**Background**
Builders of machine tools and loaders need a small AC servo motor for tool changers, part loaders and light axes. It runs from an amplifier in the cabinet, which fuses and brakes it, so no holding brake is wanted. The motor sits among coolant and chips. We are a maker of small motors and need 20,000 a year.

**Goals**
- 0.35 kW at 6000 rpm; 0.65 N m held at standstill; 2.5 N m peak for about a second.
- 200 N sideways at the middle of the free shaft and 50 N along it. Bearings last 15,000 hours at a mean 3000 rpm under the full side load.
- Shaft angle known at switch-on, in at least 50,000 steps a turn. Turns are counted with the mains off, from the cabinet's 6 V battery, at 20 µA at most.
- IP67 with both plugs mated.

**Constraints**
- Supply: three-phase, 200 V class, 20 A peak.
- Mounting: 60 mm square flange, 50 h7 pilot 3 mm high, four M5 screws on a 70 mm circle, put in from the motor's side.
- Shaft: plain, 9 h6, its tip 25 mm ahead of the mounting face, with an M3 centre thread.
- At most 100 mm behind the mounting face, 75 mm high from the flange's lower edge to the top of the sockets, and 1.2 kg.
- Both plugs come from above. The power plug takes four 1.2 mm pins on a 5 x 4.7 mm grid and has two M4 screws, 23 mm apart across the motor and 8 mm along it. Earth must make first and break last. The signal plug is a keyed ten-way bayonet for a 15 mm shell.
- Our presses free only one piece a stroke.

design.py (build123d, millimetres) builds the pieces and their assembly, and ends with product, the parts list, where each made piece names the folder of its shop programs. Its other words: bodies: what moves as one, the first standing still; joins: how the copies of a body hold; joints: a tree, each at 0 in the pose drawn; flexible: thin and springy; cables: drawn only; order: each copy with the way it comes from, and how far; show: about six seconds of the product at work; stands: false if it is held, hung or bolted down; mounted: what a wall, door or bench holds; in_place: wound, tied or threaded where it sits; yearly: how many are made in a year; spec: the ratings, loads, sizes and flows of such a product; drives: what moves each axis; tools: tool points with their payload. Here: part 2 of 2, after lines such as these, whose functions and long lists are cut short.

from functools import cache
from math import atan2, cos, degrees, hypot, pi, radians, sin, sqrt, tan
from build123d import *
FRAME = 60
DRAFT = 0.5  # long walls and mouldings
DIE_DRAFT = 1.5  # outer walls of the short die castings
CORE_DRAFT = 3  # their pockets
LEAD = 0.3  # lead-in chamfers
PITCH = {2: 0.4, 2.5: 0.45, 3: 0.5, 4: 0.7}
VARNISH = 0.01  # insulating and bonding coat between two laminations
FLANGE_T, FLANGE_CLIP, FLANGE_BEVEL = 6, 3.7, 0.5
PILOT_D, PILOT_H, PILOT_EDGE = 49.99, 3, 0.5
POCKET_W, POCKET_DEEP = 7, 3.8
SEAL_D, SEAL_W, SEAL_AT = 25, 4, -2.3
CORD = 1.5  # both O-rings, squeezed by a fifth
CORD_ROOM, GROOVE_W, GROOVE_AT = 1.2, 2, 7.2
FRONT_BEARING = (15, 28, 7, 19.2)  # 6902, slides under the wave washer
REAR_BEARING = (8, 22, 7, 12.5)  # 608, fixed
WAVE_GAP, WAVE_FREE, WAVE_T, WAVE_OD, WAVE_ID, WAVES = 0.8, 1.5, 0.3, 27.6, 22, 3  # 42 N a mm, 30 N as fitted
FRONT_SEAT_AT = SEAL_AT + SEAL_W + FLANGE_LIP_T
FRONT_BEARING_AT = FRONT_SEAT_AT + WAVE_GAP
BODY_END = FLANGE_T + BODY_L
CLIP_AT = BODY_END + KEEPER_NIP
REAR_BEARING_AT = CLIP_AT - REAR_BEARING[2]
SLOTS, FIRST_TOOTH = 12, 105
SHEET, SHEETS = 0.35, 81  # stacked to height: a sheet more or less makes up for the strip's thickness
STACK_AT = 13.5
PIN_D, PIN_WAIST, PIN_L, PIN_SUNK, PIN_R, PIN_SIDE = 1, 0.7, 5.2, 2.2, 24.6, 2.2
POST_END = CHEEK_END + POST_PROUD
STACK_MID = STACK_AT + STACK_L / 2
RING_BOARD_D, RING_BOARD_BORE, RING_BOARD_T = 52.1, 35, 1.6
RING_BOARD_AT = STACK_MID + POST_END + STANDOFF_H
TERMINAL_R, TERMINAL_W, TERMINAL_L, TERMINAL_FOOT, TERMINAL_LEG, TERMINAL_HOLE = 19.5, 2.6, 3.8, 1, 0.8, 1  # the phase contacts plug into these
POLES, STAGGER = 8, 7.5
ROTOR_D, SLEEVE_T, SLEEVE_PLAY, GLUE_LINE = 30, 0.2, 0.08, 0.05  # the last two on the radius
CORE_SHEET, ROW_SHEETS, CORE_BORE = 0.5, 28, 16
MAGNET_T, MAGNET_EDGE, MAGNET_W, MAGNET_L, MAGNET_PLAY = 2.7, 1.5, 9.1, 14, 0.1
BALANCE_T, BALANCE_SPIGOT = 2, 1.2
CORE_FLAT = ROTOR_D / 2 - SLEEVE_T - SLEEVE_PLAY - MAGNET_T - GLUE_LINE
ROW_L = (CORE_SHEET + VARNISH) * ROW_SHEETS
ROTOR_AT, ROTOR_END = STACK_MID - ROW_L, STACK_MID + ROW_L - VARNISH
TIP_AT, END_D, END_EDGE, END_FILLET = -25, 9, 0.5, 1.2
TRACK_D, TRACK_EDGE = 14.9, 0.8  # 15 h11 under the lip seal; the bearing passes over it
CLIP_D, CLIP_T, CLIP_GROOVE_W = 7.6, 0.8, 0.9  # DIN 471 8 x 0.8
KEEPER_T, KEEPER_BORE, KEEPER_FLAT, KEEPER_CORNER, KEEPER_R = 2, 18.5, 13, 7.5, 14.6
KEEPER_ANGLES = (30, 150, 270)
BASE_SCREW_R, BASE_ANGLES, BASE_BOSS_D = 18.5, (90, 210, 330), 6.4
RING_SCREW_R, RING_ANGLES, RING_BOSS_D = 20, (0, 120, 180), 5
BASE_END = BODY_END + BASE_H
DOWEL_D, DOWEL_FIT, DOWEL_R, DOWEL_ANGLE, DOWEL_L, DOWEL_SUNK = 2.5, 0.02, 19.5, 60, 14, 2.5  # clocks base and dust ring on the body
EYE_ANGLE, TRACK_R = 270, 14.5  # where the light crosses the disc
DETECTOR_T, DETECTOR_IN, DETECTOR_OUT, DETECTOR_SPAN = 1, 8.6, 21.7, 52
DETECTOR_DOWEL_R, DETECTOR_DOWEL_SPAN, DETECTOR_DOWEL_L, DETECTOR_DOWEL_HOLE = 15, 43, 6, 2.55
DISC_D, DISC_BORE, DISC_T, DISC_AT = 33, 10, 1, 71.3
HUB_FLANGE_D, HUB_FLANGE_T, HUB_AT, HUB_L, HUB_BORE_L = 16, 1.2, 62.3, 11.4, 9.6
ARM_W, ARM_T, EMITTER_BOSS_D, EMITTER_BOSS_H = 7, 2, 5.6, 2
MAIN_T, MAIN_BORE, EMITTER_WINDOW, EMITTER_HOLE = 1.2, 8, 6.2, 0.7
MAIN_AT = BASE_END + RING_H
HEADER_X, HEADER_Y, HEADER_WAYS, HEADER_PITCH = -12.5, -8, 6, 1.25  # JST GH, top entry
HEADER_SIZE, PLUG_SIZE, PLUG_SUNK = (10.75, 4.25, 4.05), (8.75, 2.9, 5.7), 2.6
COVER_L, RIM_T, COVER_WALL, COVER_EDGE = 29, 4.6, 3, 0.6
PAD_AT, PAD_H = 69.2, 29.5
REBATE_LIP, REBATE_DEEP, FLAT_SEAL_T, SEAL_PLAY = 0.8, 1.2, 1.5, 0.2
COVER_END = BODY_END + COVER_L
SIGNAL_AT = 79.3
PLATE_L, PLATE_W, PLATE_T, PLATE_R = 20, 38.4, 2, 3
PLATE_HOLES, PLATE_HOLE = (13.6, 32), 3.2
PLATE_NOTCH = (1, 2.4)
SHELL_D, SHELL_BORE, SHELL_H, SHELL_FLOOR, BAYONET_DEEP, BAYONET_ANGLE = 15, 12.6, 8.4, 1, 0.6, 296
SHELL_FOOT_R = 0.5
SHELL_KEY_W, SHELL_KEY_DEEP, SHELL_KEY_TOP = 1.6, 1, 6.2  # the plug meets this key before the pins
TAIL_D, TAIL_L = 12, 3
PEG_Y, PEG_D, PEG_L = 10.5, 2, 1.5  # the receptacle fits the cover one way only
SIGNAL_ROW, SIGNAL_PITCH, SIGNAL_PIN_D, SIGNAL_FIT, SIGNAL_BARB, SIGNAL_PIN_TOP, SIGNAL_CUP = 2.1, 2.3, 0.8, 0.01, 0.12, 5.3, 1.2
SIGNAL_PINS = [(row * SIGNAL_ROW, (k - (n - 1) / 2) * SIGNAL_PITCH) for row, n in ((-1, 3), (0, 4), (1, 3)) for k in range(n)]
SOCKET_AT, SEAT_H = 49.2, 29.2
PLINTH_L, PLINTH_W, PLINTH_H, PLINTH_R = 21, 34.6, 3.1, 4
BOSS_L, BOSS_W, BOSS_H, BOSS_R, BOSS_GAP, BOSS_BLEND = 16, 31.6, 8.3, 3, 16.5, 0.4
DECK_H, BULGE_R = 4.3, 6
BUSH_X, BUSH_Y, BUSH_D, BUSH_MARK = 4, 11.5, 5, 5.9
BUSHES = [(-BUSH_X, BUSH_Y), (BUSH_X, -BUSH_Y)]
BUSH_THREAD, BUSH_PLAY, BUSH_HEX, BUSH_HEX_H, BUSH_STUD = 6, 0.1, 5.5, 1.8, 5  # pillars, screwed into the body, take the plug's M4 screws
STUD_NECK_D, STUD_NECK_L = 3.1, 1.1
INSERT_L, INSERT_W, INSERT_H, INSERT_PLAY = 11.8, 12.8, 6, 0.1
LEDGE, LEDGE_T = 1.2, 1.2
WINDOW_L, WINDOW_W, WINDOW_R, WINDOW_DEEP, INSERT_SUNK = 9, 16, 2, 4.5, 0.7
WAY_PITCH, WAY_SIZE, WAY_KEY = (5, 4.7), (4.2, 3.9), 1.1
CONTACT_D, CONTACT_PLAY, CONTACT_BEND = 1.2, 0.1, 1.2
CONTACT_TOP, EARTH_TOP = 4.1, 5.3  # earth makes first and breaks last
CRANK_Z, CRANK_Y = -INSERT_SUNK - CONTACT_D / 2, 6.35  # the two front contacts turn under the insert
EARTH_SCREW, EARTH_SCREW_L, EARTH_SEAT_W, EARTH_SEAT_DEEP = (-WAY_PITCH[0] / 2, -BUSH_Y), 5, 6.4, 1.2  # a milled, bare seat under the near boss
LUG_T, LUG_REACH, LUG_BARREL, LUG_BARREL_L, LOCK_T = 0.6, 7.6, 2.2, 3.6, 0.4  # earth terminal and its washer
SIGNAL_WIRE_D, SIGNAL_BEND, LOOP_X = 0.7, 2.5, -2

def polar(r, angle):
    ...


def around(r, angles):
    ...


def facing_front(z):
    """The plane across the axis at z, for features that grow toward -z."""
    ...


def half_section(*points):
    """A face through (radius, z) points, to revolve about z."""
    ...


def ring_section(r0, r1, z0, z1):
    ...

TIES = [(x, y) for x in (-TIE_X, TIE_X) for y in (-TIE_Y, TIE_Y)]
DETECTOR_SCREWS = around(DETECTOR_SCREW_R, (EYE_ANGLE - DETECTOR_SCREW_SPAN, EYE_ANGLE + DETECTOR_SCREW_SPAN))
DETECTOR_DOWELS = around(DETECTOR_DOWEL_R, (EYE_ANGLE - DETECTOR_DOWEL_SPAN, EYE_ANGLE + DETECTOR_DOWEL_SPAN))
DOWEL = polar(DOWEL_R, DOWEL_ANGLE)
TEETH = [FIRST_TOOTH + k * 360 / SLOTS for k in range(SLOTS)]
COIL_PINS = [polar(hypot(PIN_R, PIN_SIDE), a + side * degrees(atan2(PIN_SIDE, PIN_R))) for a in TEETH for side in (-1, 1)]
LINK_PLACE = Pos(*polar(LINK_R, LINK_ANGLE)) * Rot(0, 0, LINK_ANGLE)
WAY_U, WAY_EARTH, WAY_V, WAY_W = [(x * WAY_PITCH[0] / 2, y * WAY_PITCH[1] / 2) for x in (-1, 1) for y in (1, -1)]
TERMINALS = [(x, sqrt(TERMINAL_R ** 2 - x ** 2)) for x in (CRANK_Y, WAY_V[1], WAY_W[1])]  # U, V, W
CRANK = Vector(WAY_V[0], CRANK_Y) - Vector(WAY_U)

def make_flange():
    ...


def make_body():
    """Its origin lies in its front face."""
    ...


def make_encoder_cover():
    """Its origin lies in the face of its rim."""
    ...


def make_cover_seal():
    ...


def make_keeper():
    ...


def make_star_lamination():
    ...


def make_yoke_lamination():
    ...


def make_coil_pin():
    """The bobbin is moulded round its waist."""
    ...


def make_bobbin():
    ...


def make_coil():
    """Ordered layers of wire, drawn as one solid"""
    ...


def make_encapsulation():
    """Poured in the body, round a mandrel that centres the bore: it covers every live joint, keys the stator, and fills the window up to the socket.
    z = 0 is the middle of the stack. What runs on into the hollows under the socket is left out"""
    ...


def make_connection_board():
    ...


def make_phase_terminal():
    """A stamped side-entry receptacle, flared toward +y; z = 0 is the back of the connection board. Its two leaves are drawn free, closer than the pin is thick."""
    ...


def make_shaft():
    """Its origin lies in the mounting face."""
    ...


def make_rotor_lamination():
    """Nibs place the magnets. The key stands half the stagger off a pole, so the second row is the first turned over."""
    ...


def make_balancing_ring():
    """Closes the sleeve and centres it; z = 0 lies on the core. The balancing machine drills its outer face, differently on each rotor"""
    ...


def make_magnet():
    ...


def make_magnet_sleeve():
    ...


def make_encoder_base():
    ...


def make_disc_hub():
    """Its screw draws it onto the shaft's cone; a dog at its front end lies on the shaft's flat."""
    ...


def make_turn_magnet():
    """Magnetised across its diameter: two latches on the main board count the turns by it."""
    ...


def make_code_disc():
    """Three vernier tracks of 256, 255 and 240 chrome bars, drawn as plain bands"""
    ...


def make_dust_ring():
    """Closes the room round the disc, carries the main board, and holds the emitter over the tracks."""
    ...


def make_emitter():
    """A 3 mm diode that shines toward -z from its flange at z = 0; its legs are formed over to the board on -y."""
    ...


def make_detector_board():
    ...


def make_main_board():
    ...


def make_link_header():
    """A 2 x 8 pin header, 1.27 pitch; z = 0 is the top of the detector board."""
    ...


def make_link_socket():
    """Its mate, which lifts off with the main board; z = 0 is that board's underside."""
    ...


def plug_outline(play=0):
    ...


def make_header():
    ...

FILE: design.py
def make_harness_plug():
    with BuildPart() as plug:
        extrude(plug_outline(0.04), PLUG_SIZE[2])
        with Locations((0, 0, PLUG_SIZE[2])):
            with GridLocations(HEADER_PITCH, 0, HEADER_WAYS, 1):
                Hole(0.45, 0.5)
    return plug.part


# ======== Sockets: modelled upright, with x along the motor ========

def make_signal_receptacle():
    """A keyed ten-pin bayonet receptacle with its mounting plate; z = 0 is the cover's pad."""
    groove = [(-5.6, 0), (-1.4, -2.8), (-1.6, -4.2), (-4.5, -4.5), (-4.5, -5.9), (2, -5.8), (3.6, -4.6), (5.6, 0)]
    with BuildPart() as grooves:
        for turn in (BAYONET_ANGLE, BAYONET_ANGLE + 180):
            with BuildSketch(Plane((0, 0, SHELL_H), x_dir=(*polar(1, turn + 90), 0), z_dir=(*polar(1, turn), 0))):
                Polygon(*groove, align=None)
            extrude(amount=SHELL_D)
        Cylinder(SHELL_D / 2 - BAYONET_DEEP, 3 * SHELL_H, mode=Mode.SUBTRACT)
    with BuildPart() as receptacle:
        with BuildSketch():
            RectangleRounded(PLATE_L, PLATE_W, PLATE_R)
        extrude(amount=PLATE_T, taper=DRAFT)
        revolve(half_section((0, -TAIL_L), (TAIL_D / 2 - LEAD, -TAIL_L), (TAIL_D / 2, LEAD - TAIL_L), (TAIL_D / 2, 0), (SHELL_D / 2, 0),
                             (SHELL_D / 2, SHELL_H - 0.2), (SHELL_D / 2 - 0.2, SHELL_H), (0, SHELL_H)), Axis.Z)
        fillet([e for e in receptacle.edges().filter_by(GeomType.CIRCLE) if e.is_closed and abs(e.center().Z - PLATE_T) < 0.01], SHELL_FOOT_R)
        with Locations((0, 0, SHELL_H)):
            CounterSinkHole(SHELL_BORE / 2, SHELL_BORE / 2 + 0.15, SHELL_H - SHELL_FLOOR, 90)
        with BuildSketch(Plane.XZ):  # the key, on the rear side of the bore
            root, crest = SHELL_BORE / 2 + 0.2, SHELL_BORE / 2 - SHELL_KEY_DEEP
            Polygon((crest, 0), (root, 0), (root, SHELL_KEY_TOP), (crest + LEAD, SHELL_KEY_TOP), (crest, SHELL_KEY_TOP - LEAD), align=None)
        extrude(amount=SHELL_KEY_W / 2, both=True)
        with Locations((0, PEG_Y)):
            Cylinder(PEG_D / 2, PEG_L, align=(Align.CENTER, Align.CENTER, Align.MAX))
        chamfer(receptacle.edges().group_by(Axis.Z)[2], LEAD)
        add(grooves.part, mode=Mode.SUBTRACT)
        with Locations((PLATE_L / 2, 0, PLATE_T)):  # notch for the dust cap's tether
            Box(2 * PLATE_NOTCH[0], PLATE_NOTCH[1], PLATE_T, mode=Mode.SUBTRACT)
        with GridLocations(*PLATE_HOLES, 2, 2):
            Hole(PLATE_HOLE / 2)
        with Locations(*SIGNAL_PINS):
            Hole(SIGNAL_PIN_D / 2)
    return receptacle.part


def make_signal_pin():
    with BuildPart() as pin:
        r = (SIGNAL_PIN_D + SIGNAL_FIT) / 2
        revolve(half_section((0, -TAIL_L - SIGNAL_CUP), (0.6, -TAIL_L - SIGNAL_CUP), (0.6, -TAIL_L), (r, -TAIL_L), (r, SHELL_FLOOR), (r + SIGNAL_BARB, SHELL_FLOOR),
                             (r, SHELL_FLOOR + 0.5), (r, SIGNAL_PIN_TOP - 0.4), (0.15, SIGNAL_PIN_TOP), (0, SIGNAL_PIN_TOP)), Axis.Z)
    return pin.part


@cache
def socket_skin():
    """The power socket's base as one solid: plinth, deck and two bosses."""
    with BuildPart() as skin:
        with BuildSketch():
            RectangleRounded(PLINTH_L, PLINTH_W, PLINTH_R)
        extrude(amount=PLINTH_H, taper=DIE_DRAFT)
        with BuildSketch(Plane.XY.offset(PLINTH_H)):
            RectangleRounded(BOSS_L, BOSS_W, BOSS_R)
        extrude(amount=BOSS_H - PLINTH_H, taper=DRAFT)
        fillet(skin.faces().filter_by(Plane.XY).sort_by(Axis.Z)[1].inner_wires()[0].edges(), BOSS_BLEND)
        with BuildSketch(facing_front(BOSS_H)):
            Rectangle(PLINTH_L, BOSS_GAP)
        extrude(amount=BOSS_H - DECK_H, taper=DRAFT, mode=Mode.SUBTRACT)
        with BuildSketch(Plane.XY.offset(PLINTH_H)):  # the bulge that keys the plug
            with Locations((PLINTH_L / 2 - BULGE_R - 0.3, 0)):
                Circle(BULGE_R)
        extrude(amount=DECK_H - PLINTH_H)
    return skin.part


@cache
def socket_underside():
    """What goes into the socket's base from below: seat and opening for the insert, room for the bushes and the earth screw, and a pocket in each boss."""
    with BuildPart() as below:
        with BuildSketch():
            Rectangle(INSERT_L + 2 * (LEDGE + INSERT_PLAY), 2 * BUSH_Y)
        extrude(amount=LEDGE_T)
        with BuildSketch():
            Rectangle(INSERT_L + 2 * INSERT_PLAY, INSERT_W + 2 * INSERT_PLAY)
        extrude(amount=DECK_H, taper=DRAFT)
        with BuildSketch():
            with GridLocations(0, 2 * BUSH_Y, 1, 2):
                SlotCenterToCenter(2 * BUSH_X, BUSH_HEX + 1.5)
        extrude(amount=BUSH_HEX_H + 0.6)
        with BuildSketch():
            with Locations(*[(-0.8 * x, 1.05 * y) for x, y in BUSHES]):
                RectangleRounded(6.4, 4.2, 1.2)
        extrude(amount=BOSS_H - 2, taper=DRAFT)
        with Locations(*[(x, y, BUSH_HEX_H + 0.6) for x, y in BUSHES]):  # lead-in
            Cone(BUSH_D / 2 + 0.5, (BUSH_D + BUSH_PLAY) / 2, 0.5, align=(Align.CENTER, Align.CENTER, Align.MIN))
    return below.part


def make_socket_base():
    """It slides down over the two bushes, and is bonded to them and to its seat."""
    with BuildPart() as base:
        add(socket_skin())
        add(socket_underside(), mode=Mode.SUBTRACT)
        with Locations(*[(x, y, BOSS_H) for x, y in BUSHES]):
            CounterBoreHole((BUSH_D + BUSH_PLAY) / 2, BUSH_MARK / 2, 0.1)
    return base.part


def make_threaded_bush():
    """A pillar with an M4 thread inside and an M4 stud below, so that the plug is screwed to the body through metal; z = 0 is the socket's seat."""
    with BuildPart() as bush:
        revolve(half_section((0, -BUSH_STUD), (1.5, -BUSH_STUD), (2, 0.5 - BUSH_STUD), (2, -STUD_NECK_L), (STUD_NECK_D / 2, -STUD_NECK_L), (STUD_NECK_D / 2, 0),
                             (BUSH_D / 2, 0), (BUSH_D / 2, BOSS_H - 0.1), (BUSH_D / 2 - 0.1, BOSS_H), (0, BOSS_H)), Axis.Z)
        with BuildSketch():
            RegularPolygon(BUSH_HEX / 2, 6, major_radius=False)
        extrude(amount=BUSH_HEX_H)
        with Locations((0, 0, BOSS_H)):
            Hole(2, BUSH_THREAD)
    return bush.part


@cache
def make_power_insert():
    """Its origin lies in the socket's seat. The two front ways have clipped corners as a key. The contacts go in from below."""
    with BuildPart() as insert:
        with BuildSketch():
            Rectangle(INSERT_L + 2 * LEDGE, INSERT_W + 2 * LEDGE)
        extrude(amount=LEDGE_T)
        with BuildSketch():
            Rectangle(INSERT_L, INSERT_W)
        extrude(amount=INSERT_H, taper=DRAFT)
        with BuildSketch(facing_front(0)):  # the pad that backs the cranked contact, and stops short of the earth lug
            low, high = EARTH_SCREW[1] + LUG_REACH + 0.05, CRANK_Y + CONTACT_D / 2
            with Locations((0, -(low + high) / 2)):
                RectangleRounded(WINDOW_L - 2 * LEAD, high - low, 1)
        extrude(amount=INSERT_SUNK, taper=CORE_DRAFT)
        with BuildSketch(facing_front(INSERT_H)) as ways:
            with GridLocations(*WAY_PITCH, 2, 2):
                Rectangle(*WAY_SIZE)
            chamfer(ways.vertices().group_by(Axis.X)[0], WAY_KEY)
        extrude(amount=INSERT_H - LEDGE_T, taper=DRAFT, mode=Mode.SUBTRACT)
        with GridLocations(*WAY_PITCH, 2, 2):
            r = (CONTACT_D + CONTACT_PLAY) / 2
            Hole(r)
            Cone(r + INSERT_SUNK, r, INSERT_SUNK, align=(Align.CENTER, Align.CENTER, Align.MAX), mode=Mode.SUBTRACT)
    return insert.part


def tail_end(terminal):
    """The height at which a contact ends in its terminal."""
    return terminal[1] - TERMINAL_FOOT + 2 * LEAD - SEAT_H


def make_power_contact():
    """A straight pin; its collar seats under the insert."""
    r, low = CONTACT_D / 2, tail_end(TERMINALS[1])
    with BuildPart() as contact:
        revolve(half_section((0, low), (r - LEAD, low), (r, low + LEAD), (r, -INSERT_SUNK), (r + INSERT_SUNK + CONTACT_PLAY / 2, -INSERT_SUNK), (r, CONTACT_PLAY / 2),
                             (r, CONTACT_TOP - LEAD), (r - LEAD, CONTACT_TOP), (0, CONTACT_TOP)), Axis.Z)
    return contact.part


def bent_contact(*points):
    """Wire through (x, z) corners, from its upright mating end."""
    with BuildPart() as wire:
        with BuildLine() as path:
            FilletPolyline(*[(x, 0, z) for x, z in points], radius=CONTACT_BEND)
        with BuildSketch(Plane.XY.offset(points[0][1])):
            Circle(CONTACT_D / 2)
        sweep(path=path.wire())
        chamfer([face.edge() for face in wire.faces().filter_by(GeomType.PLANE)], LEAD)
    return wire.part


def make_cranked_contact():
    """From the far front way, under the insert, to the row of terminals."""
    return bent_contact((0, CONTACT_TOP), (0, CRANK_Z), (CRANK.length, CRANK_Z), (CRANK.length, tail_end(TERMINALS[0])))


EARTH_LEG = WAY_EARTH[1] - EARTH_SCREW[1] - LUG_REACH + LUG_BARREL_L


def make_earth_contact():
    """The longest pin; its leg is crimped in the earth lug."""
    return bent_contact((0, EARTH_TOP), (0, CRANK_Z), (EARTH_LEG, CRANK_Z))


CRANKED_CONTACT = Pos(*WAY_U) * Rot(0, 0, degrees(atan2(CRANK.Y, CRANK.X)))
EARTH_CONTACT = Pos(*WAY_EARTH) * Rot(0, 0, -90)
EARTH_LUG = Pos(*EARTH_SCREW, LOCK_T + LUG_T - EARTH_SEAT_DEEP) * Rot(0, 180, 0)


def placed_contacts():
    return [CRANKED_CONTACT * make_cranked_contact(), EARTH_CONTACT * make_earth_contact(), *[Pos(*way) * make_power_contact() for way in (WAY_V, WAY_W)]]


# ======== Standard parts ========

def make_cap_screw(d, length):
    """ISO 4762."""
    head, key = {2.5: (4.5, 2), 3: (5.5, 2.5)}[d]
    with BuildPart() as screw:
        revolve(half_section((0, -length), (0.38 * d, -length), (d / 2, 0.12 * d - length), (d / 2, 0), (head / 2, 0), (head / 2, 0.9 * d), (head / 2 - 0.08 * d, d), (0, d)), Axis.Z)
        with BuildSketch(Plane.XY.offset(d)):
            RegularPolygon(key / 2, 6, major_radius=False)
        extrude(amount=-0.55 * d, mode=Mode.SUBTRACT)
    return screw.part


def make_button_screw(d, length):
    """ISO 7380."""
    head, high, key = {2.5: (4.7, 1.4, 1.5)}[d]
    with BuildPart() as screw:
        revolve(half_section((0, -length), (0.38 * d, -length), (d / 2, 0.12 * d - length), (d / 2, 0), (head / 2, 0), (head / 2, high), (0, high)), Axis.Z)
        fillet(screw.edges().group_by(Axis.Z)[-1], 0.85 * high)
        with BuildSketch(Plane.XY.offset(high)):
            RegularPolygon(key / 2, 6, major_radius=False)
        extrude(amount=-0.7 * high, mode=Mode.SUBTRACT)
    return screw.part


def make_pan_screw(d, length):
    """ISO 7045, and the tapping screw with the same head."""
    head, high, point = {2: (4, 1.6, 0.24), 2.9: (5.5, 2.4, 2.3), 3: (5.6, 2.4, 0.36)}[d]
    with BuildPart() as screw:
        revolve(half_section((0, -length), (max(d / 2 - point, 0.3), -length), (d / 2, point - length), (d / 2, 0), (head / 2, 0), (head / 2, high), (0, high)), Axis.Z)
        fillet(screw.edges().group_by(Axis.Z)[-1], 0.65 * high)
        for turn in (0, 90):
            with BuildSketch(facing_front(high)):
                Rectangle(0.7 * head, 0.22 * head, rotation=turn)
            extrude(amount=0.6 * high, taper=12, mode=Mode.SUBTRACT)
    return screw.part


def make_dowel(length):
    """ISO 2338 m6."""
    with BuildPart() as dowel:
        Cylinder(DOWEL_D / 2, length, align=(Align.CENTER, Align.CENTER, Align.MIN))
        chamfer(dowel.edges().filter_by(GeomType.CIRCLE), LEAD)
    return dowel.part


def make_inner_ring(bore, outside, width, split_d):
    with BuildPart() as ring:
        revolve(ring_section(bore / 2, split_d / 2, 0, width), Axis.Z)
        with Locations((0, 0, width / 2)):
            Torus((bore + outside) / 4, 0.28 * (outside - bore) / 2 + 0.02, mode=Mode.SUBTRACT)
    return ring.part


def make_outer_ring(bore, outside, width, split_d):
    """With its shields, and its balls as one ring that runs in the inner ring's groove."""
    inner, land, outer = split_d / 2 + 0.25, outside / 2 - 1.8, outside / 2
    with BuildPart() as ring:
        revolve(half_section((inner, 0.3), (land, 0.3), (land, 0), (outer, 0), (outer, width), (land, width), (land, width - 0.3), (inner, width - 0.3)), Axis.Z)
        with Locations((0, 0, width / 2)):
            Torus((bore + outside) / 4, 0.28 * (outside - bore) / 2)
    return ring.part


def make_wave_washer():
    """Drawn at its free height, which is more than its gap."""
    rise = (WAVE_FREE - WAVE_T) / 2
    wave = lambda d: Edge.make_spline([(*polar(d / 2, a), rise * cos(radians(WAVES * a))) for a in range(0, 360, 10)], periodic=True)
    with BuildPart() as washer:
        extrude(Face.make_surface_from_curves(wave(WAVE_ID), wave(WAVE_OD)), WAVE_T, dir=(0, 0, 1))
    return washer.part


def make_circlip():
    """DIN 471."""
    with BuildPart() as clip:
        with BuildSketch():
            with Locations((0, -0.3)):
                Circle(CLIP_D / 2 + 1.2)
            with GridLocations(2.6, 0, 2, 1), Locations((0, 4.8)):
                Circle(1.15)
                Circle(0.5, mode=Mode.SUBTRACT)
            Circle(CLIP_D / 2, mode=Mode.SUBTRACT)
            Rectangle(0.6, CLIP_D, align=(Align.CENTER, Align.MIN), mode=Mode.SUBTRACT)
        extrude(amount=CLIP_T)
    return clip.part


def make_lip_seal():
    """Rubber on a steel case. The sealing lip points outward, with its garter spring in the groove behind it, so that water and oil press it shut;
    a short lip on the inside keeps its grease in. The spring is drawn as part of the lip"""
    shaft, case = TRACK_D / 2, SEAL_D / 2 + 0.1
    with BuildPart() as seal:
        revolve(half_section((case - 0.2, 0), (case, 0.2), (case, SEAL_W - 0.4), (case - 0.4, SEAL_W), (shaft + 1.4, SEAL_W), (shaft + 1, 3.6), (shaft, 3.9), (shaft - 0.1, 3.7),
                             (shaft + 0.7, 2.6), (shaft - 0.25, 0.9), (shaft + 0.2, 0.3), (shaft + 1.1, 0.3), (shaft + 1.4, 0.8), (shaft + 1.4, 2.2), (shaft + 1.9, 2.2),
                             (shaft + 2, 0.4), (case - 1.7, 0.4), (case - 1.6, 0.1), (case - 1.2, 0.1), (case - 1.1, 0.3), (case - 0.9, 0.3), (case - 0.8, 0)), Axis.Z)
    return seal.part


def make_o_ring(bore):
    with BuildPart() as ring:
        Torus((bore + CORD) / 2, CORD / 2)
    return ring.part


def make_earth_lug():
    """A ring terminal for M3, with its crimp barrel toward +y."""
    with BuildPart() as lug:
        with BuildSketch():
            Circle(3)
            Rectangle(LUG_BARREL, LUG_REACH, align=(Align.CENTER, Align.MIN))
            Circle(1.6, mode=Mode.SUBTRACT)
        extrude(amount=LUG_T)
        with Locations(Plane((0, LUG_REACH, LUG_BARREL / 2), x_dir=(1, 0, 0), z_dir=(0, 1, 0))):
            Cylinder(LUG_BARREL / 2 - 0.05, LUG_BARREL_L, align=(Align.CENTER, Align.CENTER, Align.MAX))
            Hole(CONTACT_D / 2, LUG_BARREL_L)
    return lug.part


def make_lock_washer():
    """DIN 6797 A 3.2, pressed flat."""
    with BuildPart() as washer:
        with BuildSketch():
            Circle(3)
            Circle(1.6, mode=Mode.SUBTRACT)
            with PolarLocations(3, 6):
                Circle(0.7, mode=Mode.SUBTRACT)
        extrude(amount=LOCK_T)
    return washer.part


# ======== Assembly ========

MOTOR = Pos(0, 0, FRAME / 2) * Location(Plane.YZ)
SOCKET = Pos(SOCKET_AT, 0, FRAME / 2 + SEAT_H)
SIGNAL = Pos(SIGNAL_AT, 0, FRAME / 2 + PAD_H)
FORWARD = Rot(0, 180, 0)
SQUEEZE = (FLAT_SEAL_T - REBATE_DEEP) / 2


def at(station, x=0, y=0, turn=0):
    return MOTOR * Pos(x, y, station) * Rot(0, 0, turn)


if __name__ == "__main__":
    star, yoke, bobbin, coil, coil_pin, magnet = make_star_lamination(), make_yoke_lamination(), make_bobbin(), make_coil(), make_coil_pin(), make_magnet()
    flange_screw, cover_screw, keeper_screw, base_screw = make_cap_screw(3, 8), make_cap_screw(3, 10), make_button_screw(2.5, 6), make_cap_screw(2.5, 12)
    detector_screw, board_screw, plate_screw = make_pan_screw(2, 4), make_pan_screw(2, 12), make_pan_screw(2.9, 9.5)
    signal_pin, contact, bush, terminal = make_signal_pin(), make_power_contact(), make_threaded_bush(), make_phase_terminal()
    core_sheet, balancing_ring, detector_dowel = make_rotor_lamination(), make_balancing_ring(), make_dowel(DETECTOR_DOWEL_L)
    turned_over = Pos(0, 0, CORE_SHEET) * FORWARD
    core = [at(ROTOR_AT + k * (CORE_SHEET + VARNISH)) * (Location() if k < ROW_SHEETS else turned_over) for k in range(2 * ROW_SHEETS)]
    rows = [(STACK_MID + side * ROW_L / 2 - MAGNET_L / 2, -side * STAGGER / 2) for side in (-1, 1)]
    assembly = Compound(children=[
        at(FLANGE_T) * make_body(),  # Body-1
        at(0) * make_flange(),  # Flange-1
        *[at(POCKET_DEEP, x, y) * FORWARD * flange_screw for x, y in TIES],  # Flange screw
        at(GROOVE_AT + GROOVE_W / 2) * make_o_ring(53),  # Flange O-ring-1
        at(SEAL_AT) * make_lip_seal(),  # Lip seal-1
        at(FRONT_SEAT_AT + (WAVE_GAP - WAVE_T) / 2) * make_wave_washer(),  # Wave washer-1

        at(FRONT_BEARING_AT) * make_outer_ring(*FRONT_BEARING),  # Front bearing outer ring-1
        at(FRONT_BEARING_AT) * make_inner_ring(*FRONT_BEARING),  # Front bearing inner ring-1
        at(REAR_BEARING_AT) * make_outer_ring(*REAR_BEARING),  # Rear bearing outer ring-1
        at(REAR_BEARING_AT) * make_inner_ring(*REAR_BEARING),  # Rear bearing inner ring-1
        at(CLIP_AT) * make_circlip(),  # Circlip-1
        at(CLIP_AT) * make_keeper(),  # Keeper-1
        *[at(CLIP_AT + KEEPER_T, x, y) * keeper_screw for x, y in around(KEEPER_R, KEEPER_ANGLES)],  # Keeper screw
        *[at(STACK_AT + k * (SHEET + VARNISH), turn=FIRST_TOOTH) * star for k in range(SHEETS)],  # Stator star lamination
        *[at(STACK_AT + k * (SHEET + VARNISH), turn=FIRST_TOOTH) * yoke for k in range(SHEETS)],  # Stator yoke lamination
        *[at(STACK_MID, turn=a) * bobbin for a in TEETH],  # Bobbin
        *[at(STACK_MID, turn=a) * coil for a in TEETH],  # Stator coil
        *[at(STACK_MID + POST_END - PIN_SUNK, x, y) * coil_pin for x, y in COIL_PINS],  # Coil pin
        at(STACK_MID) * make_encapsulation(),  # Encapsulation-1
        at(RING_BOARD_AT) * make_connection_board(),  # Connection board-1
        *[at(RING_BOARD_AT + RING_BOARD_T, x, y) * terminal for x, y in TERMINALS],  # Phase terminal
        at(0) * make_shaft(),  # Shaft-1
        *[place * core_sheet for place in core],  # Rotor core lamination
        *[place * balancing_ring for place in (at(ROTOR_AT) * FORWARD, at(ROTOR_END))],  # Balancing ring
        *[at(z, turn=turn + k * 360 / POLES) * Pos(CORE_FLAT + GLUE_LINE, 0) * magnet for z, turn in rows for k in range(POLES)],  # Rotor magnet
        at(ROTOR_AT - BALANCE_SPIGOT) * make_magnet_sleeve(),  # Magnet sleeve-1
        at(BODY_END - DOWEL_SUNK, *DOWEL) * make_dowel(DOWEL_L),  # Encoder dowel-1
        at(BODY_END) * make_encoder_base(),  # Encoder base-1
        *[at(BASE_END, x, y) * base_screw for x, y in around(BASE_SCREW_R, BASE_ANGLES)],  # Base screw
        *[at(BASE_END + DETECTOR_T + 0.5 - DETECTOR_DOWEL_L, x, y) * detector_dowel for x, y in DETECTOR_DOWELS],  # Detector dowel
        at(BASE_END) * make_detector_board(),  # Detector board-1
        *[at(BASE_END + DETECTOR_T, x, y) * detector_screw for x, y in DETECTOR_SCREWS],  # Detector screw
        at(BASE_END + DETECTOR_T) * LINK_PLACE * make_link_header(),  # Link header-1
        at(MAIN_AT) * LINK_PLACE * make_link_socket(),  # Link socket-1
        at(HUB_AT) * make_disc_hub(),  # Disc hub-1
        at(DISC_AT) * make_code_disc(),  # Code disc-1
        at(DISC_AT + DISC_T) * make_turn_magnet(),  # Turn magnet-1
        at(HUB_AT + HUB_L) * make_cap_screw(3, 8),  # Hub screw-1
        at(BASE_END) * make_dust_ring(),  # Dust ring-1
        at(MAIN_AT) * make_main_board(),  # Main board-1
        *[at(MAIN_AT + MAIN_T, x, y) * board_screw for x, y in around(RING_SCREW_R, RING_ANGLES)],  # Board screw
        at(MAIN_AT + EMITTER_BOSS_H, *polar(TRACK_R, EYE_ANGLE)) * make_emitter(),  # Emitter-1
        at(MAIN_AT + MAIN_T, HEADER_X, HEADER_Y) * make_header(),  # Header-1
        at(MAIN_AT + MAIN_T + HEADER_SIZE[2] - PLUG_SUNK, HEADER_X, HEADER_Y) * make_harness_plug(),  # Harness plug-1
        at(BODY_END - SQUEEZE) * make_cover_seal(),  # Cover seal-1
        at(BODY_END) * make_encoder_cover(),  # Encoder cover-1
        *[at(BODY_END + RIM_T, x, y) * cover_screw for x, y in TIES],  # Cover screw
        SIGNAL * Pos(0, 0, -CORD_ROOM / 2) * make_o_ring(TAIL_D),  # Receptacle O-ring-1
        SIGNAL * make_signal_receptacle(),  # Signal receptacle-1
        *[SIGNAL * Pos(x, y) * signal_pin for x, y in SIGNAL_PINS],  # Signal pin
        *[SIGNAL * Pos(0, 0, PLATE_T) * place * Rot(0, 0, 20) * plate_screw for place in GridLocations(*PLATE_HOLES, 2, 2)],  # Plate screw
        *[SOCKET * Pos(x, y) * bush for x, y in BUSHES],  # Threaded bush
        SOCKET * Pos(*EARTH_SCREW, -EARTH_SEAT_DEEP) * make_lock_washer(),  # Toothed lock washer-1
        SOCKET * EARTH_LUG * make_earth_lug(),  # Earth lug-1
        SOCKET * EARTH_CONTACT * make_earth_contact(),  # Earth contact-1
        SOCKET * Pos(*EARTH_SCREW, LOCK_T + LUG_T - EARTH_SEAT_DEEP) * make_pan_screw(3, EARTH_SCREW_L),  # Earth screw-1
        SOCKET * make_power_insert(),  # Power insert-1
        SOCKET * CRANKED_CONTACT * make_cranked_contact(),  # Cranked power contact-1
        *[SOCKET * Pos(x, y) * contact for x, y in (WAY_V, WAY_W)],  # Power contact
        SOCKET * make_socket_base(),  # Socket base-1
    ])


def copies(name, count):
    return [f"{name}-{k + 1}" for k in range(count)]


def put(names, way, travel, **more):
    """Steps of the order, one for each name."""
    return [{"put": [name], "from": way, "travel": travel, **more} for name in ([names] if isinstance(names, str) else names)]


def world(x, y, station):
    return [station, x, y + FRAME / 2]


def lead(d, finish, *points):
    """A wire through ((x, y, station), (dx, dy, dz)) in the motor's own axes."""
    return {"d": d, "finish": finish, "through": [["stator", world(*p), [w[2], w[0], w[1]]] for p, w in points]}


def signal_wire(way, pin, colour):
    """From a way of the harness plug to a pin of the receptacle, with a loop that lets the cover come off before it is unplugged."""
    x, top = HEADER_X + (way - (HEADER_WAYS - 1) / 2) * HEADER_PITCH, MAIN_AT + MAIN_T + HEADER_SIZE[2] - PLUG_SUNK + PLUG_SIZE[2] - 0.5
    y, station, r = HEADER_Y - SIGNAL_BEND, top + SIGNAL_BEND, LOOP_X - x
    return lead(SIGNAL_WIRE_D, f"{colour} plastic", ((x, HEADER_Y, top), (0, 0, 1)), ((x, y, station), (0, -1, 0)), ((LOOP_X, y - r, station), (1, 0, 0)),
                ((LOOP_X + r, y, station), (0, 1, 0)), ((LOOP_X + r, 0, station), (0, 1, 0)), ((pin[1], PAD_H - TAIL_L - SIGNAL_CUP, SIGNAL_AT + pin[0]), (0, 1, 0)))


USED_PINS = sorted([*SIGNAL_PINS[3:6], *SIGNAL_PINS[7:]], key=lambda pin: -pin[1])
FRONT, REAR, ABOVE, BELOW = [-1, 0, 0], [1, 0, 0], [0, 0, 1], [0, 0, -1]
outward = lambda angle: [0, *polar(1, angle)]
STARS, YOKES = copies("Stator star lamination", SHEETS), copies("Stator yoke lamination", SHEETS)
BOBBINS, COILS, PINS = copies("Bobbin", SLOTS), copies("Stator coil", SLOTS), copies("Coil pin", 2 * SLOTS)
MAGNETS, CORES, BALANCERS = copies("Rotor magnet", 2 * POLES), copies("Rotor core lamination", 2 * ROW_SHEETS), copies("Balancing ring", 2)
PHASE_CONTACTS, PHASE_TERMINALS, PILLARS = ["Cranked power contact-1", *copies("Power contact", 2)], copies("Phase terminal", 3), copies("Threaded bush", 2)
RECEPTACLE = "keyed circular bayonet flange receptacle with 10 gilt pins and solder cups, 3 A, IP67"

product = {
    "name": "AC servo motor, 60 mm flange, 0.35 kW",
    "yearly": 20000,
    "pieces": {
        "Body": {"folder": "body", "material": "aluminium A380", "finish": "black paint",
                 "threads": [{"male": False, "d": 4, "pitch": PITCH[4], "from": [y, SEAT_H, SOCKET_AT - FLANGE_T + x], "to": [y, SEAT_H - BUSH_STUD, SOCKET_AT - FLANGE_T + x]} for x, y in BUSHES]},
        "Flange": {"folder": "flange", "material": "aluminium A380", "finish": "aluminium", "inside": "black paint"},  # painted, then turned: its edges stay black too
        "Shaft": {"folder": "shaft", "material": "steel C45", "finish": "steel"},
        "Rotor core lamination": {"folder": "rotor_lamination", "material": "electrical steel M400-50A", "finish": "steel"},
        "Balancing ring": {"folder": "balancing_ring", "material": "brass C360", "finish": "brass"},
        "Magnet sleeve": {"folder": "magnet_sleeve", "material": "stainless steel 304", "finish": "stainless steel"},
        "Stator star lamination": {"folder": "star_lamination", "material": "electrical steel M270-35A", "finish": "steel"},
        "Stator yoke lamination": {"folder": "yoke_lamination", "material": "electrical steel M270-35A", "finish": "steel"},
        "Bobbin": {"folder": "bobbin", "material": "PBT-GF30 V0", "finish": "white plastic"},
        "Connection board": {"folder": "connection_board", "material": "FR4", "finish": "green plastic"},
        "Keeper": {"folder": "keeper", "material": "structural steel S355", "finish": "zinc steel"},
        "Encoder base": {"folder": "encoder_base", "material": "aluminium A380", "finish": "aluminium"},
        "Disc hub": {"folder": "disc_hub", "material": "stainless steel 303", "finish": "stainless steel"},
        "Dust ring": {"folder": "dust_ring", "material": "PBT-GF30", "finish": "black plastic"},
        "Detector board": {"folder": "detector_board", "material": "FR4", "finish": "green plastic"},
        "Main board": {"folder": "main_board", "material": "FR4", "finish": "green plastic"},
        "Encoder cover": {"folder": "encoder_cover", "material": "PBT-GF30 V0", "finish": "#d0302c plastic"},
        "Cover seal": {"folder": "cover_seal", "material": "rubber NBR", "finish": "black rubber"},
        "Socket base": {"folder": "socket_base", "material": "PBT-GF30 V0", "finish": "black plastic"},
        "Power insert": {"folder": "power_insert", "material": "PA6 V0", "finish": "#e2d6b4 plastic"},
        "Threaded bush": {"folder": "threaded_bush", "material": "brass C360", "finish": "nickel",
                          "threads": [{"male": True, "d": 4, "pitch": PITCH[4], "from": [0, 0, -STUD_NECK_L], "to": [0, 0, -BUSH_STUD]}]},
        "Cranked power contact": {"folder": "cranked_contact", "material": "brass C260", "finish": "gold"},
        "Earth contact": {"folder": "earth_contact", "material": "brass C260", "finish": "gold"},
        "Stator coil": {"bought": "enamelled copper wire 0.5, grade 2, class F, 41 turns", "material": "copper", "finish": "copper", "grams": 6},
        "Coil pin": {"bought": "solder pin 1 x 5.2, tinned", "material": "phosphor bronze", "finish": "tin"},
        "Encapsulation": {"bought": "potting resin, filled epoxy, class F", "material": "epoxy resin", "finish": "#5a3a1a plastic", "grams": 33},
        "Rotor magnet": {"bought": "NdFeB magnet N48SH, loaf 9.1 x 2.7 x 14, ground to 0.03, nickel plated", "material": "NdFeB", "finish": "nickel", "grams": 2.2},
        # both bearings are ordered with clearance C3, which leaves them play on their k5 journals when warm
        "Front bearing outer ring": {"bought": "BEARING 6902"},
        "Front bearing inner ring": {"bought": "BEARING 6902"},
        "Rear bearing outer ring": {"bought": "BEARING 608"},
        "Rear bearing inner ring": {"bought": "BEARING 608"},
        "Wave washer": {"bought": "wave washer for bearings, 22 x 27.6 x 0.3, 1.5 high, 30 N at 0.8", "material": "spring steel", "finish": "blackened steel", "flexible": True},
        "Circlip": {"bought": "circlip DIN 471 8 x 0.8", "material": "spring steel", "finish": "blackened steel", "flexible": True},
        "Lip seal": {"bought": "rotary shaft lip seal 15 x 25 x 4, sprung lip and dust lip, greased", "material": "rubber NBR", "finish": "black rubber", "grams": 2},
        "Flange O-ring": {"bought": "ORING 53x1.5", "material": "rubber NBR"},
        "Receptacle O-ring": {"bought": "ORING 12x1.5", "material": "rubber NBR"},
        "Code disc": {"bought": "glass code disc 33 x 10 x 1, 256-line vernier", "material": "glass", "finish": "clear", "grams": 2},
        "Turn magnet": {"bought": "ring magnet 15 x 10 x 1.2, bonded NdFeB, diametral, 150 C", "material": "NdFeB", "finish": "black plastic", "grams": 0.7},
        "Emitter": {"bought": "infrared encoder LED 850 nm, 3 mm, collimated, 50 mA, 125 C", "material": "epoxy resin", "finish": "clear", "grams": 0.2},
        "Link header": {"bought": "pin header 2 x 8, 1.27 pitch, 1 A, 125 C", "material": "PA6", "finish": "black plastic", "grams": 0.3},
        "Link socket": {"bought": "socket strip 2 x 8, 1.27 pitch, 1 A, 125 C", "material": "PA6", "finish": "black plastic", "grams": 0.4},
        "Header": {"bought": "header JST BM06B-GHS, 6 ways, 1 A, 105 C", "material": "PA6", "finish": "#e8e0c8 plastic", "grams": 0.2},
        "Harness plug": {"bought": "plug JST GHR-06V, 6 ways, 1 A, 105 C", "material": "PA6", "finish": "white plastic", "grams": 0.2},
        "Signal receptacle": {"bought": RECEPTACLE, "material": "PBT-GF30", "finish": "black plastic", "grams": 3.4},
        "Signal pin": {"bought": RECEPTACLE, "material": "brass C360", "finish": "gold"},
        "Power contact": {"bought": "connector pin contact 1.2 with collar, 250 V 13 A", "material": "brass C260", "finish": "gold"},
        "Phase terminal": {"bought": "PCB receptacle terminal for a 1.2 pin, side entry, 15 A", "material": "phosphor bronze", "finish": "gold", "flexible": True},
        "Earth lug": {"bought": "ring terminal M3, 0.5 to 1.25 mm2", "material": "copper", "finish": "tin"},
        "Toothed lock washer": {"bought": "toothed lock washer DIN 6797 A 3.2", "material": "spring steel", "finish": "zinc steel"},
        "Encoder dowel": {"bought": "ISO2338 2.5x14"},
        "Detector dowel": {"bought": "ISO2338 2.5x6"},
        "Flange screw": {"bought": "ISO4762 M3x8", "finish": "blackened steel"},
        "Cover screw": {"bought": "ISO4762 M3x10", "finish": "blackened steel"},
        "Hub screw": {"bought": "ISO4762 M3x8", "finish": "blackened steel"},
        "Base screw": {"bought": "ISO4762 M2.5x12"},
        "Keeper screw": {"bought": "ISO7380 M2.5x6"},
        "Earth screw": {"bought": "ISO7045 M3x5"},
        "Detector screw": {"bought": "ISO7045 M2x4"},
        "Board screw": {"bought": "ISO7045 M2x12"},
        "Plate screw": {"bought": "TAPPING 2.9x9.5", "finish": "blackened steel"},
    },
    "bodies": {
        "stator": ["Body-1"],
        "rotor": ["Shaft-1", *CORES, *BALANCERS, *MAGNETS, "Magnet sleeve-1", "Front bearing inner ring-1", "Rear bearing inner ring-1", "Circlip-1", "Disc hub-1", "Code disc-1", "Turn magnet-1", "Hub screw-1"],
    },
    "joins": [
        # the sheets are bonded to each other by their varnish
        *[[a, b, "glue"] for stack in (STARS, YOKES, CORES) for a, b in zip(stack, stack[1:])],
        *[[star, yoke, "glue"] for star, yoke in zip(STARS, YOKES)],
        *[[yoke, "Body-1", "press"] for yoke in YOKES],  # shrunk in, with the body at 150 C
        *[[BOBBINS[k // 2], pin, "overmould"] for k, pin in enumerate(PINS)],
        *[[pin, COILS[k // 2], "solder"] for k, pin in enumerate(PINS)],
        *[[pin, "Connection board-1", "solder"] for pin in PINS],
        *[[name, "Connection board-1", "solder"] for name in PHASE_TERMINALS],
        *[[name, "Encapsulation-1", "glue"] for name in [*BOBBINS, *COILS, "Connection board-1", "Body-1", "Power insert-1", *PHASE_CONTACTS]],
        *[[name, "Shaft-1", "press"] for name in CORES + BALANCERS],
        *[[name, CORES[k // POLES * ROW_SHEETS + ROW_SHEETS // 2], "glue"] for k, name in enumerate(MAGNETS)],
        *[["Magnet sleeve-1", name, "glue"] for name in MAGNETS + BALANCERS],
        ["Front bearing inner ring-1", "Shaft-1", "press"],
        ["Rear bearing inner ring-1", "Shaft-1", "press"],
        ["Circlip-1", "Shaft-1", "snap"],
        ["Lip seal-1", "Flange-1", "press"],
        ["Code disc-1", "Disc hub-1", "glue"],
        ["Turn magnet-1", "Disc hub-1", "glue"],
        ["Encoder dowel-1", "Body-1", "press"],
        *[[name, "Encoder base-1", "press"] for name in copies("Detector dowel", 2)],
        # thread-locker, on the screw that turns, on those that could fall onto the disc, and on the earth screw and the bushes
        ["Hub screw-1", "Shaft-1", "glue"],
        *[[name, "Body-1", "glue"] for name in copies("Keeper screw", 3) + copies("Base screw", 3) + ["Earth screw-1"] + PILLARS],
        *[[name, "Encoder base-1", "glue"] for name in copies("Detector screw", 2)],
        ["Emitter-1", "Dust ring-1", "glue"],
        ["Emitter-1", "Main board-1", "solder"],
        ["Link header-1", "Detector board-1", "solder"],
        ["Link socket-1", "Main board-1", "solder"],
        ["Header-1", "Main board-1", "solder"],
        ["Harness plug-1", "Header-1", "press"],  # held by its latch
        *[[name, "Signal receptacle-1", "press"] for name in copies("Signal pin", len(SIGNAL_PINS))],  # barbed, and fitted by the receptacle's maker
        *[[name, "Power insert-1", "glue"] for name in [*PHASE_CONTACTS, "Earth contact-1"]],  # epoxy, which seals their holes
        *[[name, terminal, "clamp"] for name, terminal in zip(PHASE_CONTACTS, PHASE_TERMINALS)],
        ["Earth lug-1", "Earth contact-1", "crimp"],
        *[["Socket base-1", name, "glue"] for name in ["Power insert-1", "Body-1", *PILLARS]],  # epoxy all round, which seals the socket and dams the resin
    ],
    "joints": [{"name": "shaft", "type": "hinge", "on": "stator", "moves": "rotor", "at": world(0, 0, STACK_MID), "axis": REAR}],
    # 164 turns and 1.2 ohm a phase give 0.65 N m at 2.9 A cold and 3.1 A hot; as the teeth saturate, 2.5 takes 12 to 13 A
    "drives": [{"joint": "shaft", "by": ["Stator star lamination-42", "Rotor magnet-1"], "rated": 0.65, "peak": 2.5, "speed": 36000, "brake": False}],
    "tools": [{"on": "Shaft-1", "at": world(0, 0, (TIP_AT - PILOT_H) / 2), "payload_kg": 20}],  # the 200 N that a pulley may pull sideways
    # Rails, all from the amplifier, which also holds the fuses, the overload guard and the stop circuit, and brakes by shorting the phases:
    #   U, V, W: 200 V class, 3 A at stall, 13 A for a second; three contacts, their terminals, connection board, four coils a phase in star, all in resin
    #   earth: the longest contact, its lug, and a toothed washer on a bare, milled seat of the body
    #   5 V 0.1 A, 0 V, 6 V battery 15 uA, serial pair and shield: receptacle, six wires, plug, main board
    #   the link header takes 5 V to the detector board, and brings back six signal pairs and the emitter's regulated current
    #   the battery feeds only the controller and the two magnetic latches that count turns; a thermistor on the main board raises the overheat alarm
    "cables": [signal_wire(way, pin, colour) for way, (pin, colour) in enumerate(zip(USED_PINS, ("blue", "white", "red", "black", "orange", "green")))],
    "order": [
        *put("Body-1", ABOVE, 80),
        {"group": "wound stator", "steps": [
            *put(STARS, REAR, 5),
            *[step for k, a in enumerate(TEETH) for step in (
                {"group": f"pole {k + 1}", "steps": [{"put": PINS[2 * k:2 * k + 2]}, *put(BOBBINS[k], FRONT, 5), {"put": [COILS[k]], "in_place": "wound"}]},  # moulded round its pins
                *put(f"@pole {k + 1}", outward(a), 12))],
            {"group": "yoke", "steps": put(YOKES, REAR, 5)},
            *put("@yoke", FRONT, 40),  # it slides on, down to the fixture's step that the star stands on
            {"group": "wiring", "steps": [*put("Connection board-1", ABOVE, 10), *put(PHASE_TERMINALS, REAR, 5)]},
            *put("@wiring", REAR, 6)]},
        *put("@wound stator", FRONT, 50),
        *put([*PILLARS, "Toothed lock washer-1"], ABOVE, 15),
        {"group": "earth", "steps": [*put("Earth lug-1", ABOVE, 5), *put("Earth contact-1", [0, 1, 0], 6)]},
        *put(["@earth", "Earth screw-1"], ABOVE, 15),  # the earth bond is measured here, while it lies open
        {"group": "power socket", "steps": [*put("Power insert-1", ABOVE, 10), *put(PHASE_CONTACTS, BELOW, 10), *put("Socket base-1", ABOVE, 10)]},
        *put("@power socket", ABOVE, 20),  # the bushes guide its three tails into their terminals
        {"put": ["Encapsulation-1"], "in_place": "poured"},  # under vacuum, after the winding's tests
        {"put": ["Rear bearing inner ring-1", "Rear bearing outer ring-1"], "from": REAR, "travel": 20},
        *put(["Keeper-1", *copies("Keeper screw", 3)], REAR, 16),
        {"group": "magnet rotor", "steps": [  # balanced in two planes to G2.5, by drilling its rings, before the bearing goes on
            *put("Shaft-1", ABOVE, 20),
            *put(BALANCERS[0], REAR, 65),
            {"group": "core", "steps": put(CORES, REAR, 5)},
            *put("@core", REAR, 65),
            *[step for k, name in enumerate(MAGNETS) for step in put(name, outward(k * 360 / POLES + (0.5 - k // POLES) * STAGGER), 8)],
            *put(["Magnet sleeve-1", BALANCERS[1]], REAR, 65),
            {"put": ["Front bearing inner ring-1", "Front bearing outer ring-1"], "from": FRONT, "travel": 40},
            {"group": "front end", "steps": [*put("Flange-1", ABOVE, 20), *put(["Flange O-ring-1", "Wave washer-1"], REAR, 12)]},
            *put("@front end", FRONT, 40)]},
        # a rod screwed into the stub runs in the rear bearing's bore, and a centre holds the tip, so the magnets never touch the stator;
        # the rod then draws the journal in, against a sleeve on the inner ring
        *put("@magnet rotor", FRONT, 70),
        *put("Circlip-1", REAR, 16),
        *put([*copies("Flange screw", 4), "Lip seal-1"], FRONT, 40),
        *put(["Encoder dowel-1", "Encoder base-1", *copies("Base screw", 3), *copies("Detector dowel", 2)], REAR, 16),
        {"group": "detector", "steps": [*put("Detector board-1", ABOVE, 10), *put("Link header-1", REAR, 5)]},
        *put(["@detector", *copies("Detector screw", 2)], REAR, 16),
        # the hub turns on a master cone under a microscope, and the disc is shifted until its tracks run true within 0.003; then its glue is cured
        {"group": "code wheel", "steps": [*put("Disc hub-1", ABOVE, 10), *put(["Code disc-1", "Turn magnet-1"], REAR, 5)]},
        *put(["@code wheel", "Hub screw-1"], REAR, 16),
        {"group": "processor", "steps": [*put("Main board-1", ABOVE, 10), *put("Header-1", REAR, 5), *put(["Link socket-1", "Dust ring-1"], FRONT, 12), *put("Emitter-1", REAR, 8)]},
        *put(["@processor", *copies("Board screw", 3)], REAR, 16),
        # the shaft is run against a reference encoder, and the tracks' phases and the error over a turn are stored; then the zero, with the rotor held by direct current
        {"group": "lid", "steps": [  # the harness hangs on the receptacle, and its plug drops through the cover's window
            *put("Encoder cover-1", REAR, 10),
            *put("Receptacle O-ring-1", ABOVE, 5),
            {"put": ["Signal receptacle-1", *copies("Signal pin", len(SIGNAL_PINS))], "from": ABOVE, "travel": 15},
            *put(copies("Plate screw", 4), ABOVE, 15)]},
        *put(["Cover seal-1", "Harness plug-1", "@lid", *copies("Cover screw", 4)], REAR, 35),
    ],
    "show": [{"move": {"shaft": 90}, "seconds": 0.8}, {"move": {"shaft": -90}, "seconds": 1}, {"move": {"shaft": 1080}, "seconds": 2.5, "steady": True}, {"move": {"shaft": 0}, "seconds": 1.7}],
    "stands": False,
    "mounted": ["Flange-1"],
    "spec": {
        "size": [COVER_END - TIP_AT, FRAME, FRAME / 2 + PAD_H + SHELL_H], "grams": 1000, "mates": [["Flange-1", "PCD 70"]],
        "volts": 200, "watts": 350, "ip": 67,  # with both plugs mated
        "loads": [{"on": "Shaft-1", "newtons": 200, "way": BELOW, "at": world(0, 0, (TIP_AT - PILOT_H) / 2)},
                  {"on": "Shaft-1", "newtons": 50, "way": REAR, "at": world(0, 0, TIP_AT)}, {"joint": "shaft", "newton_metres": 2.5}],
    },
}
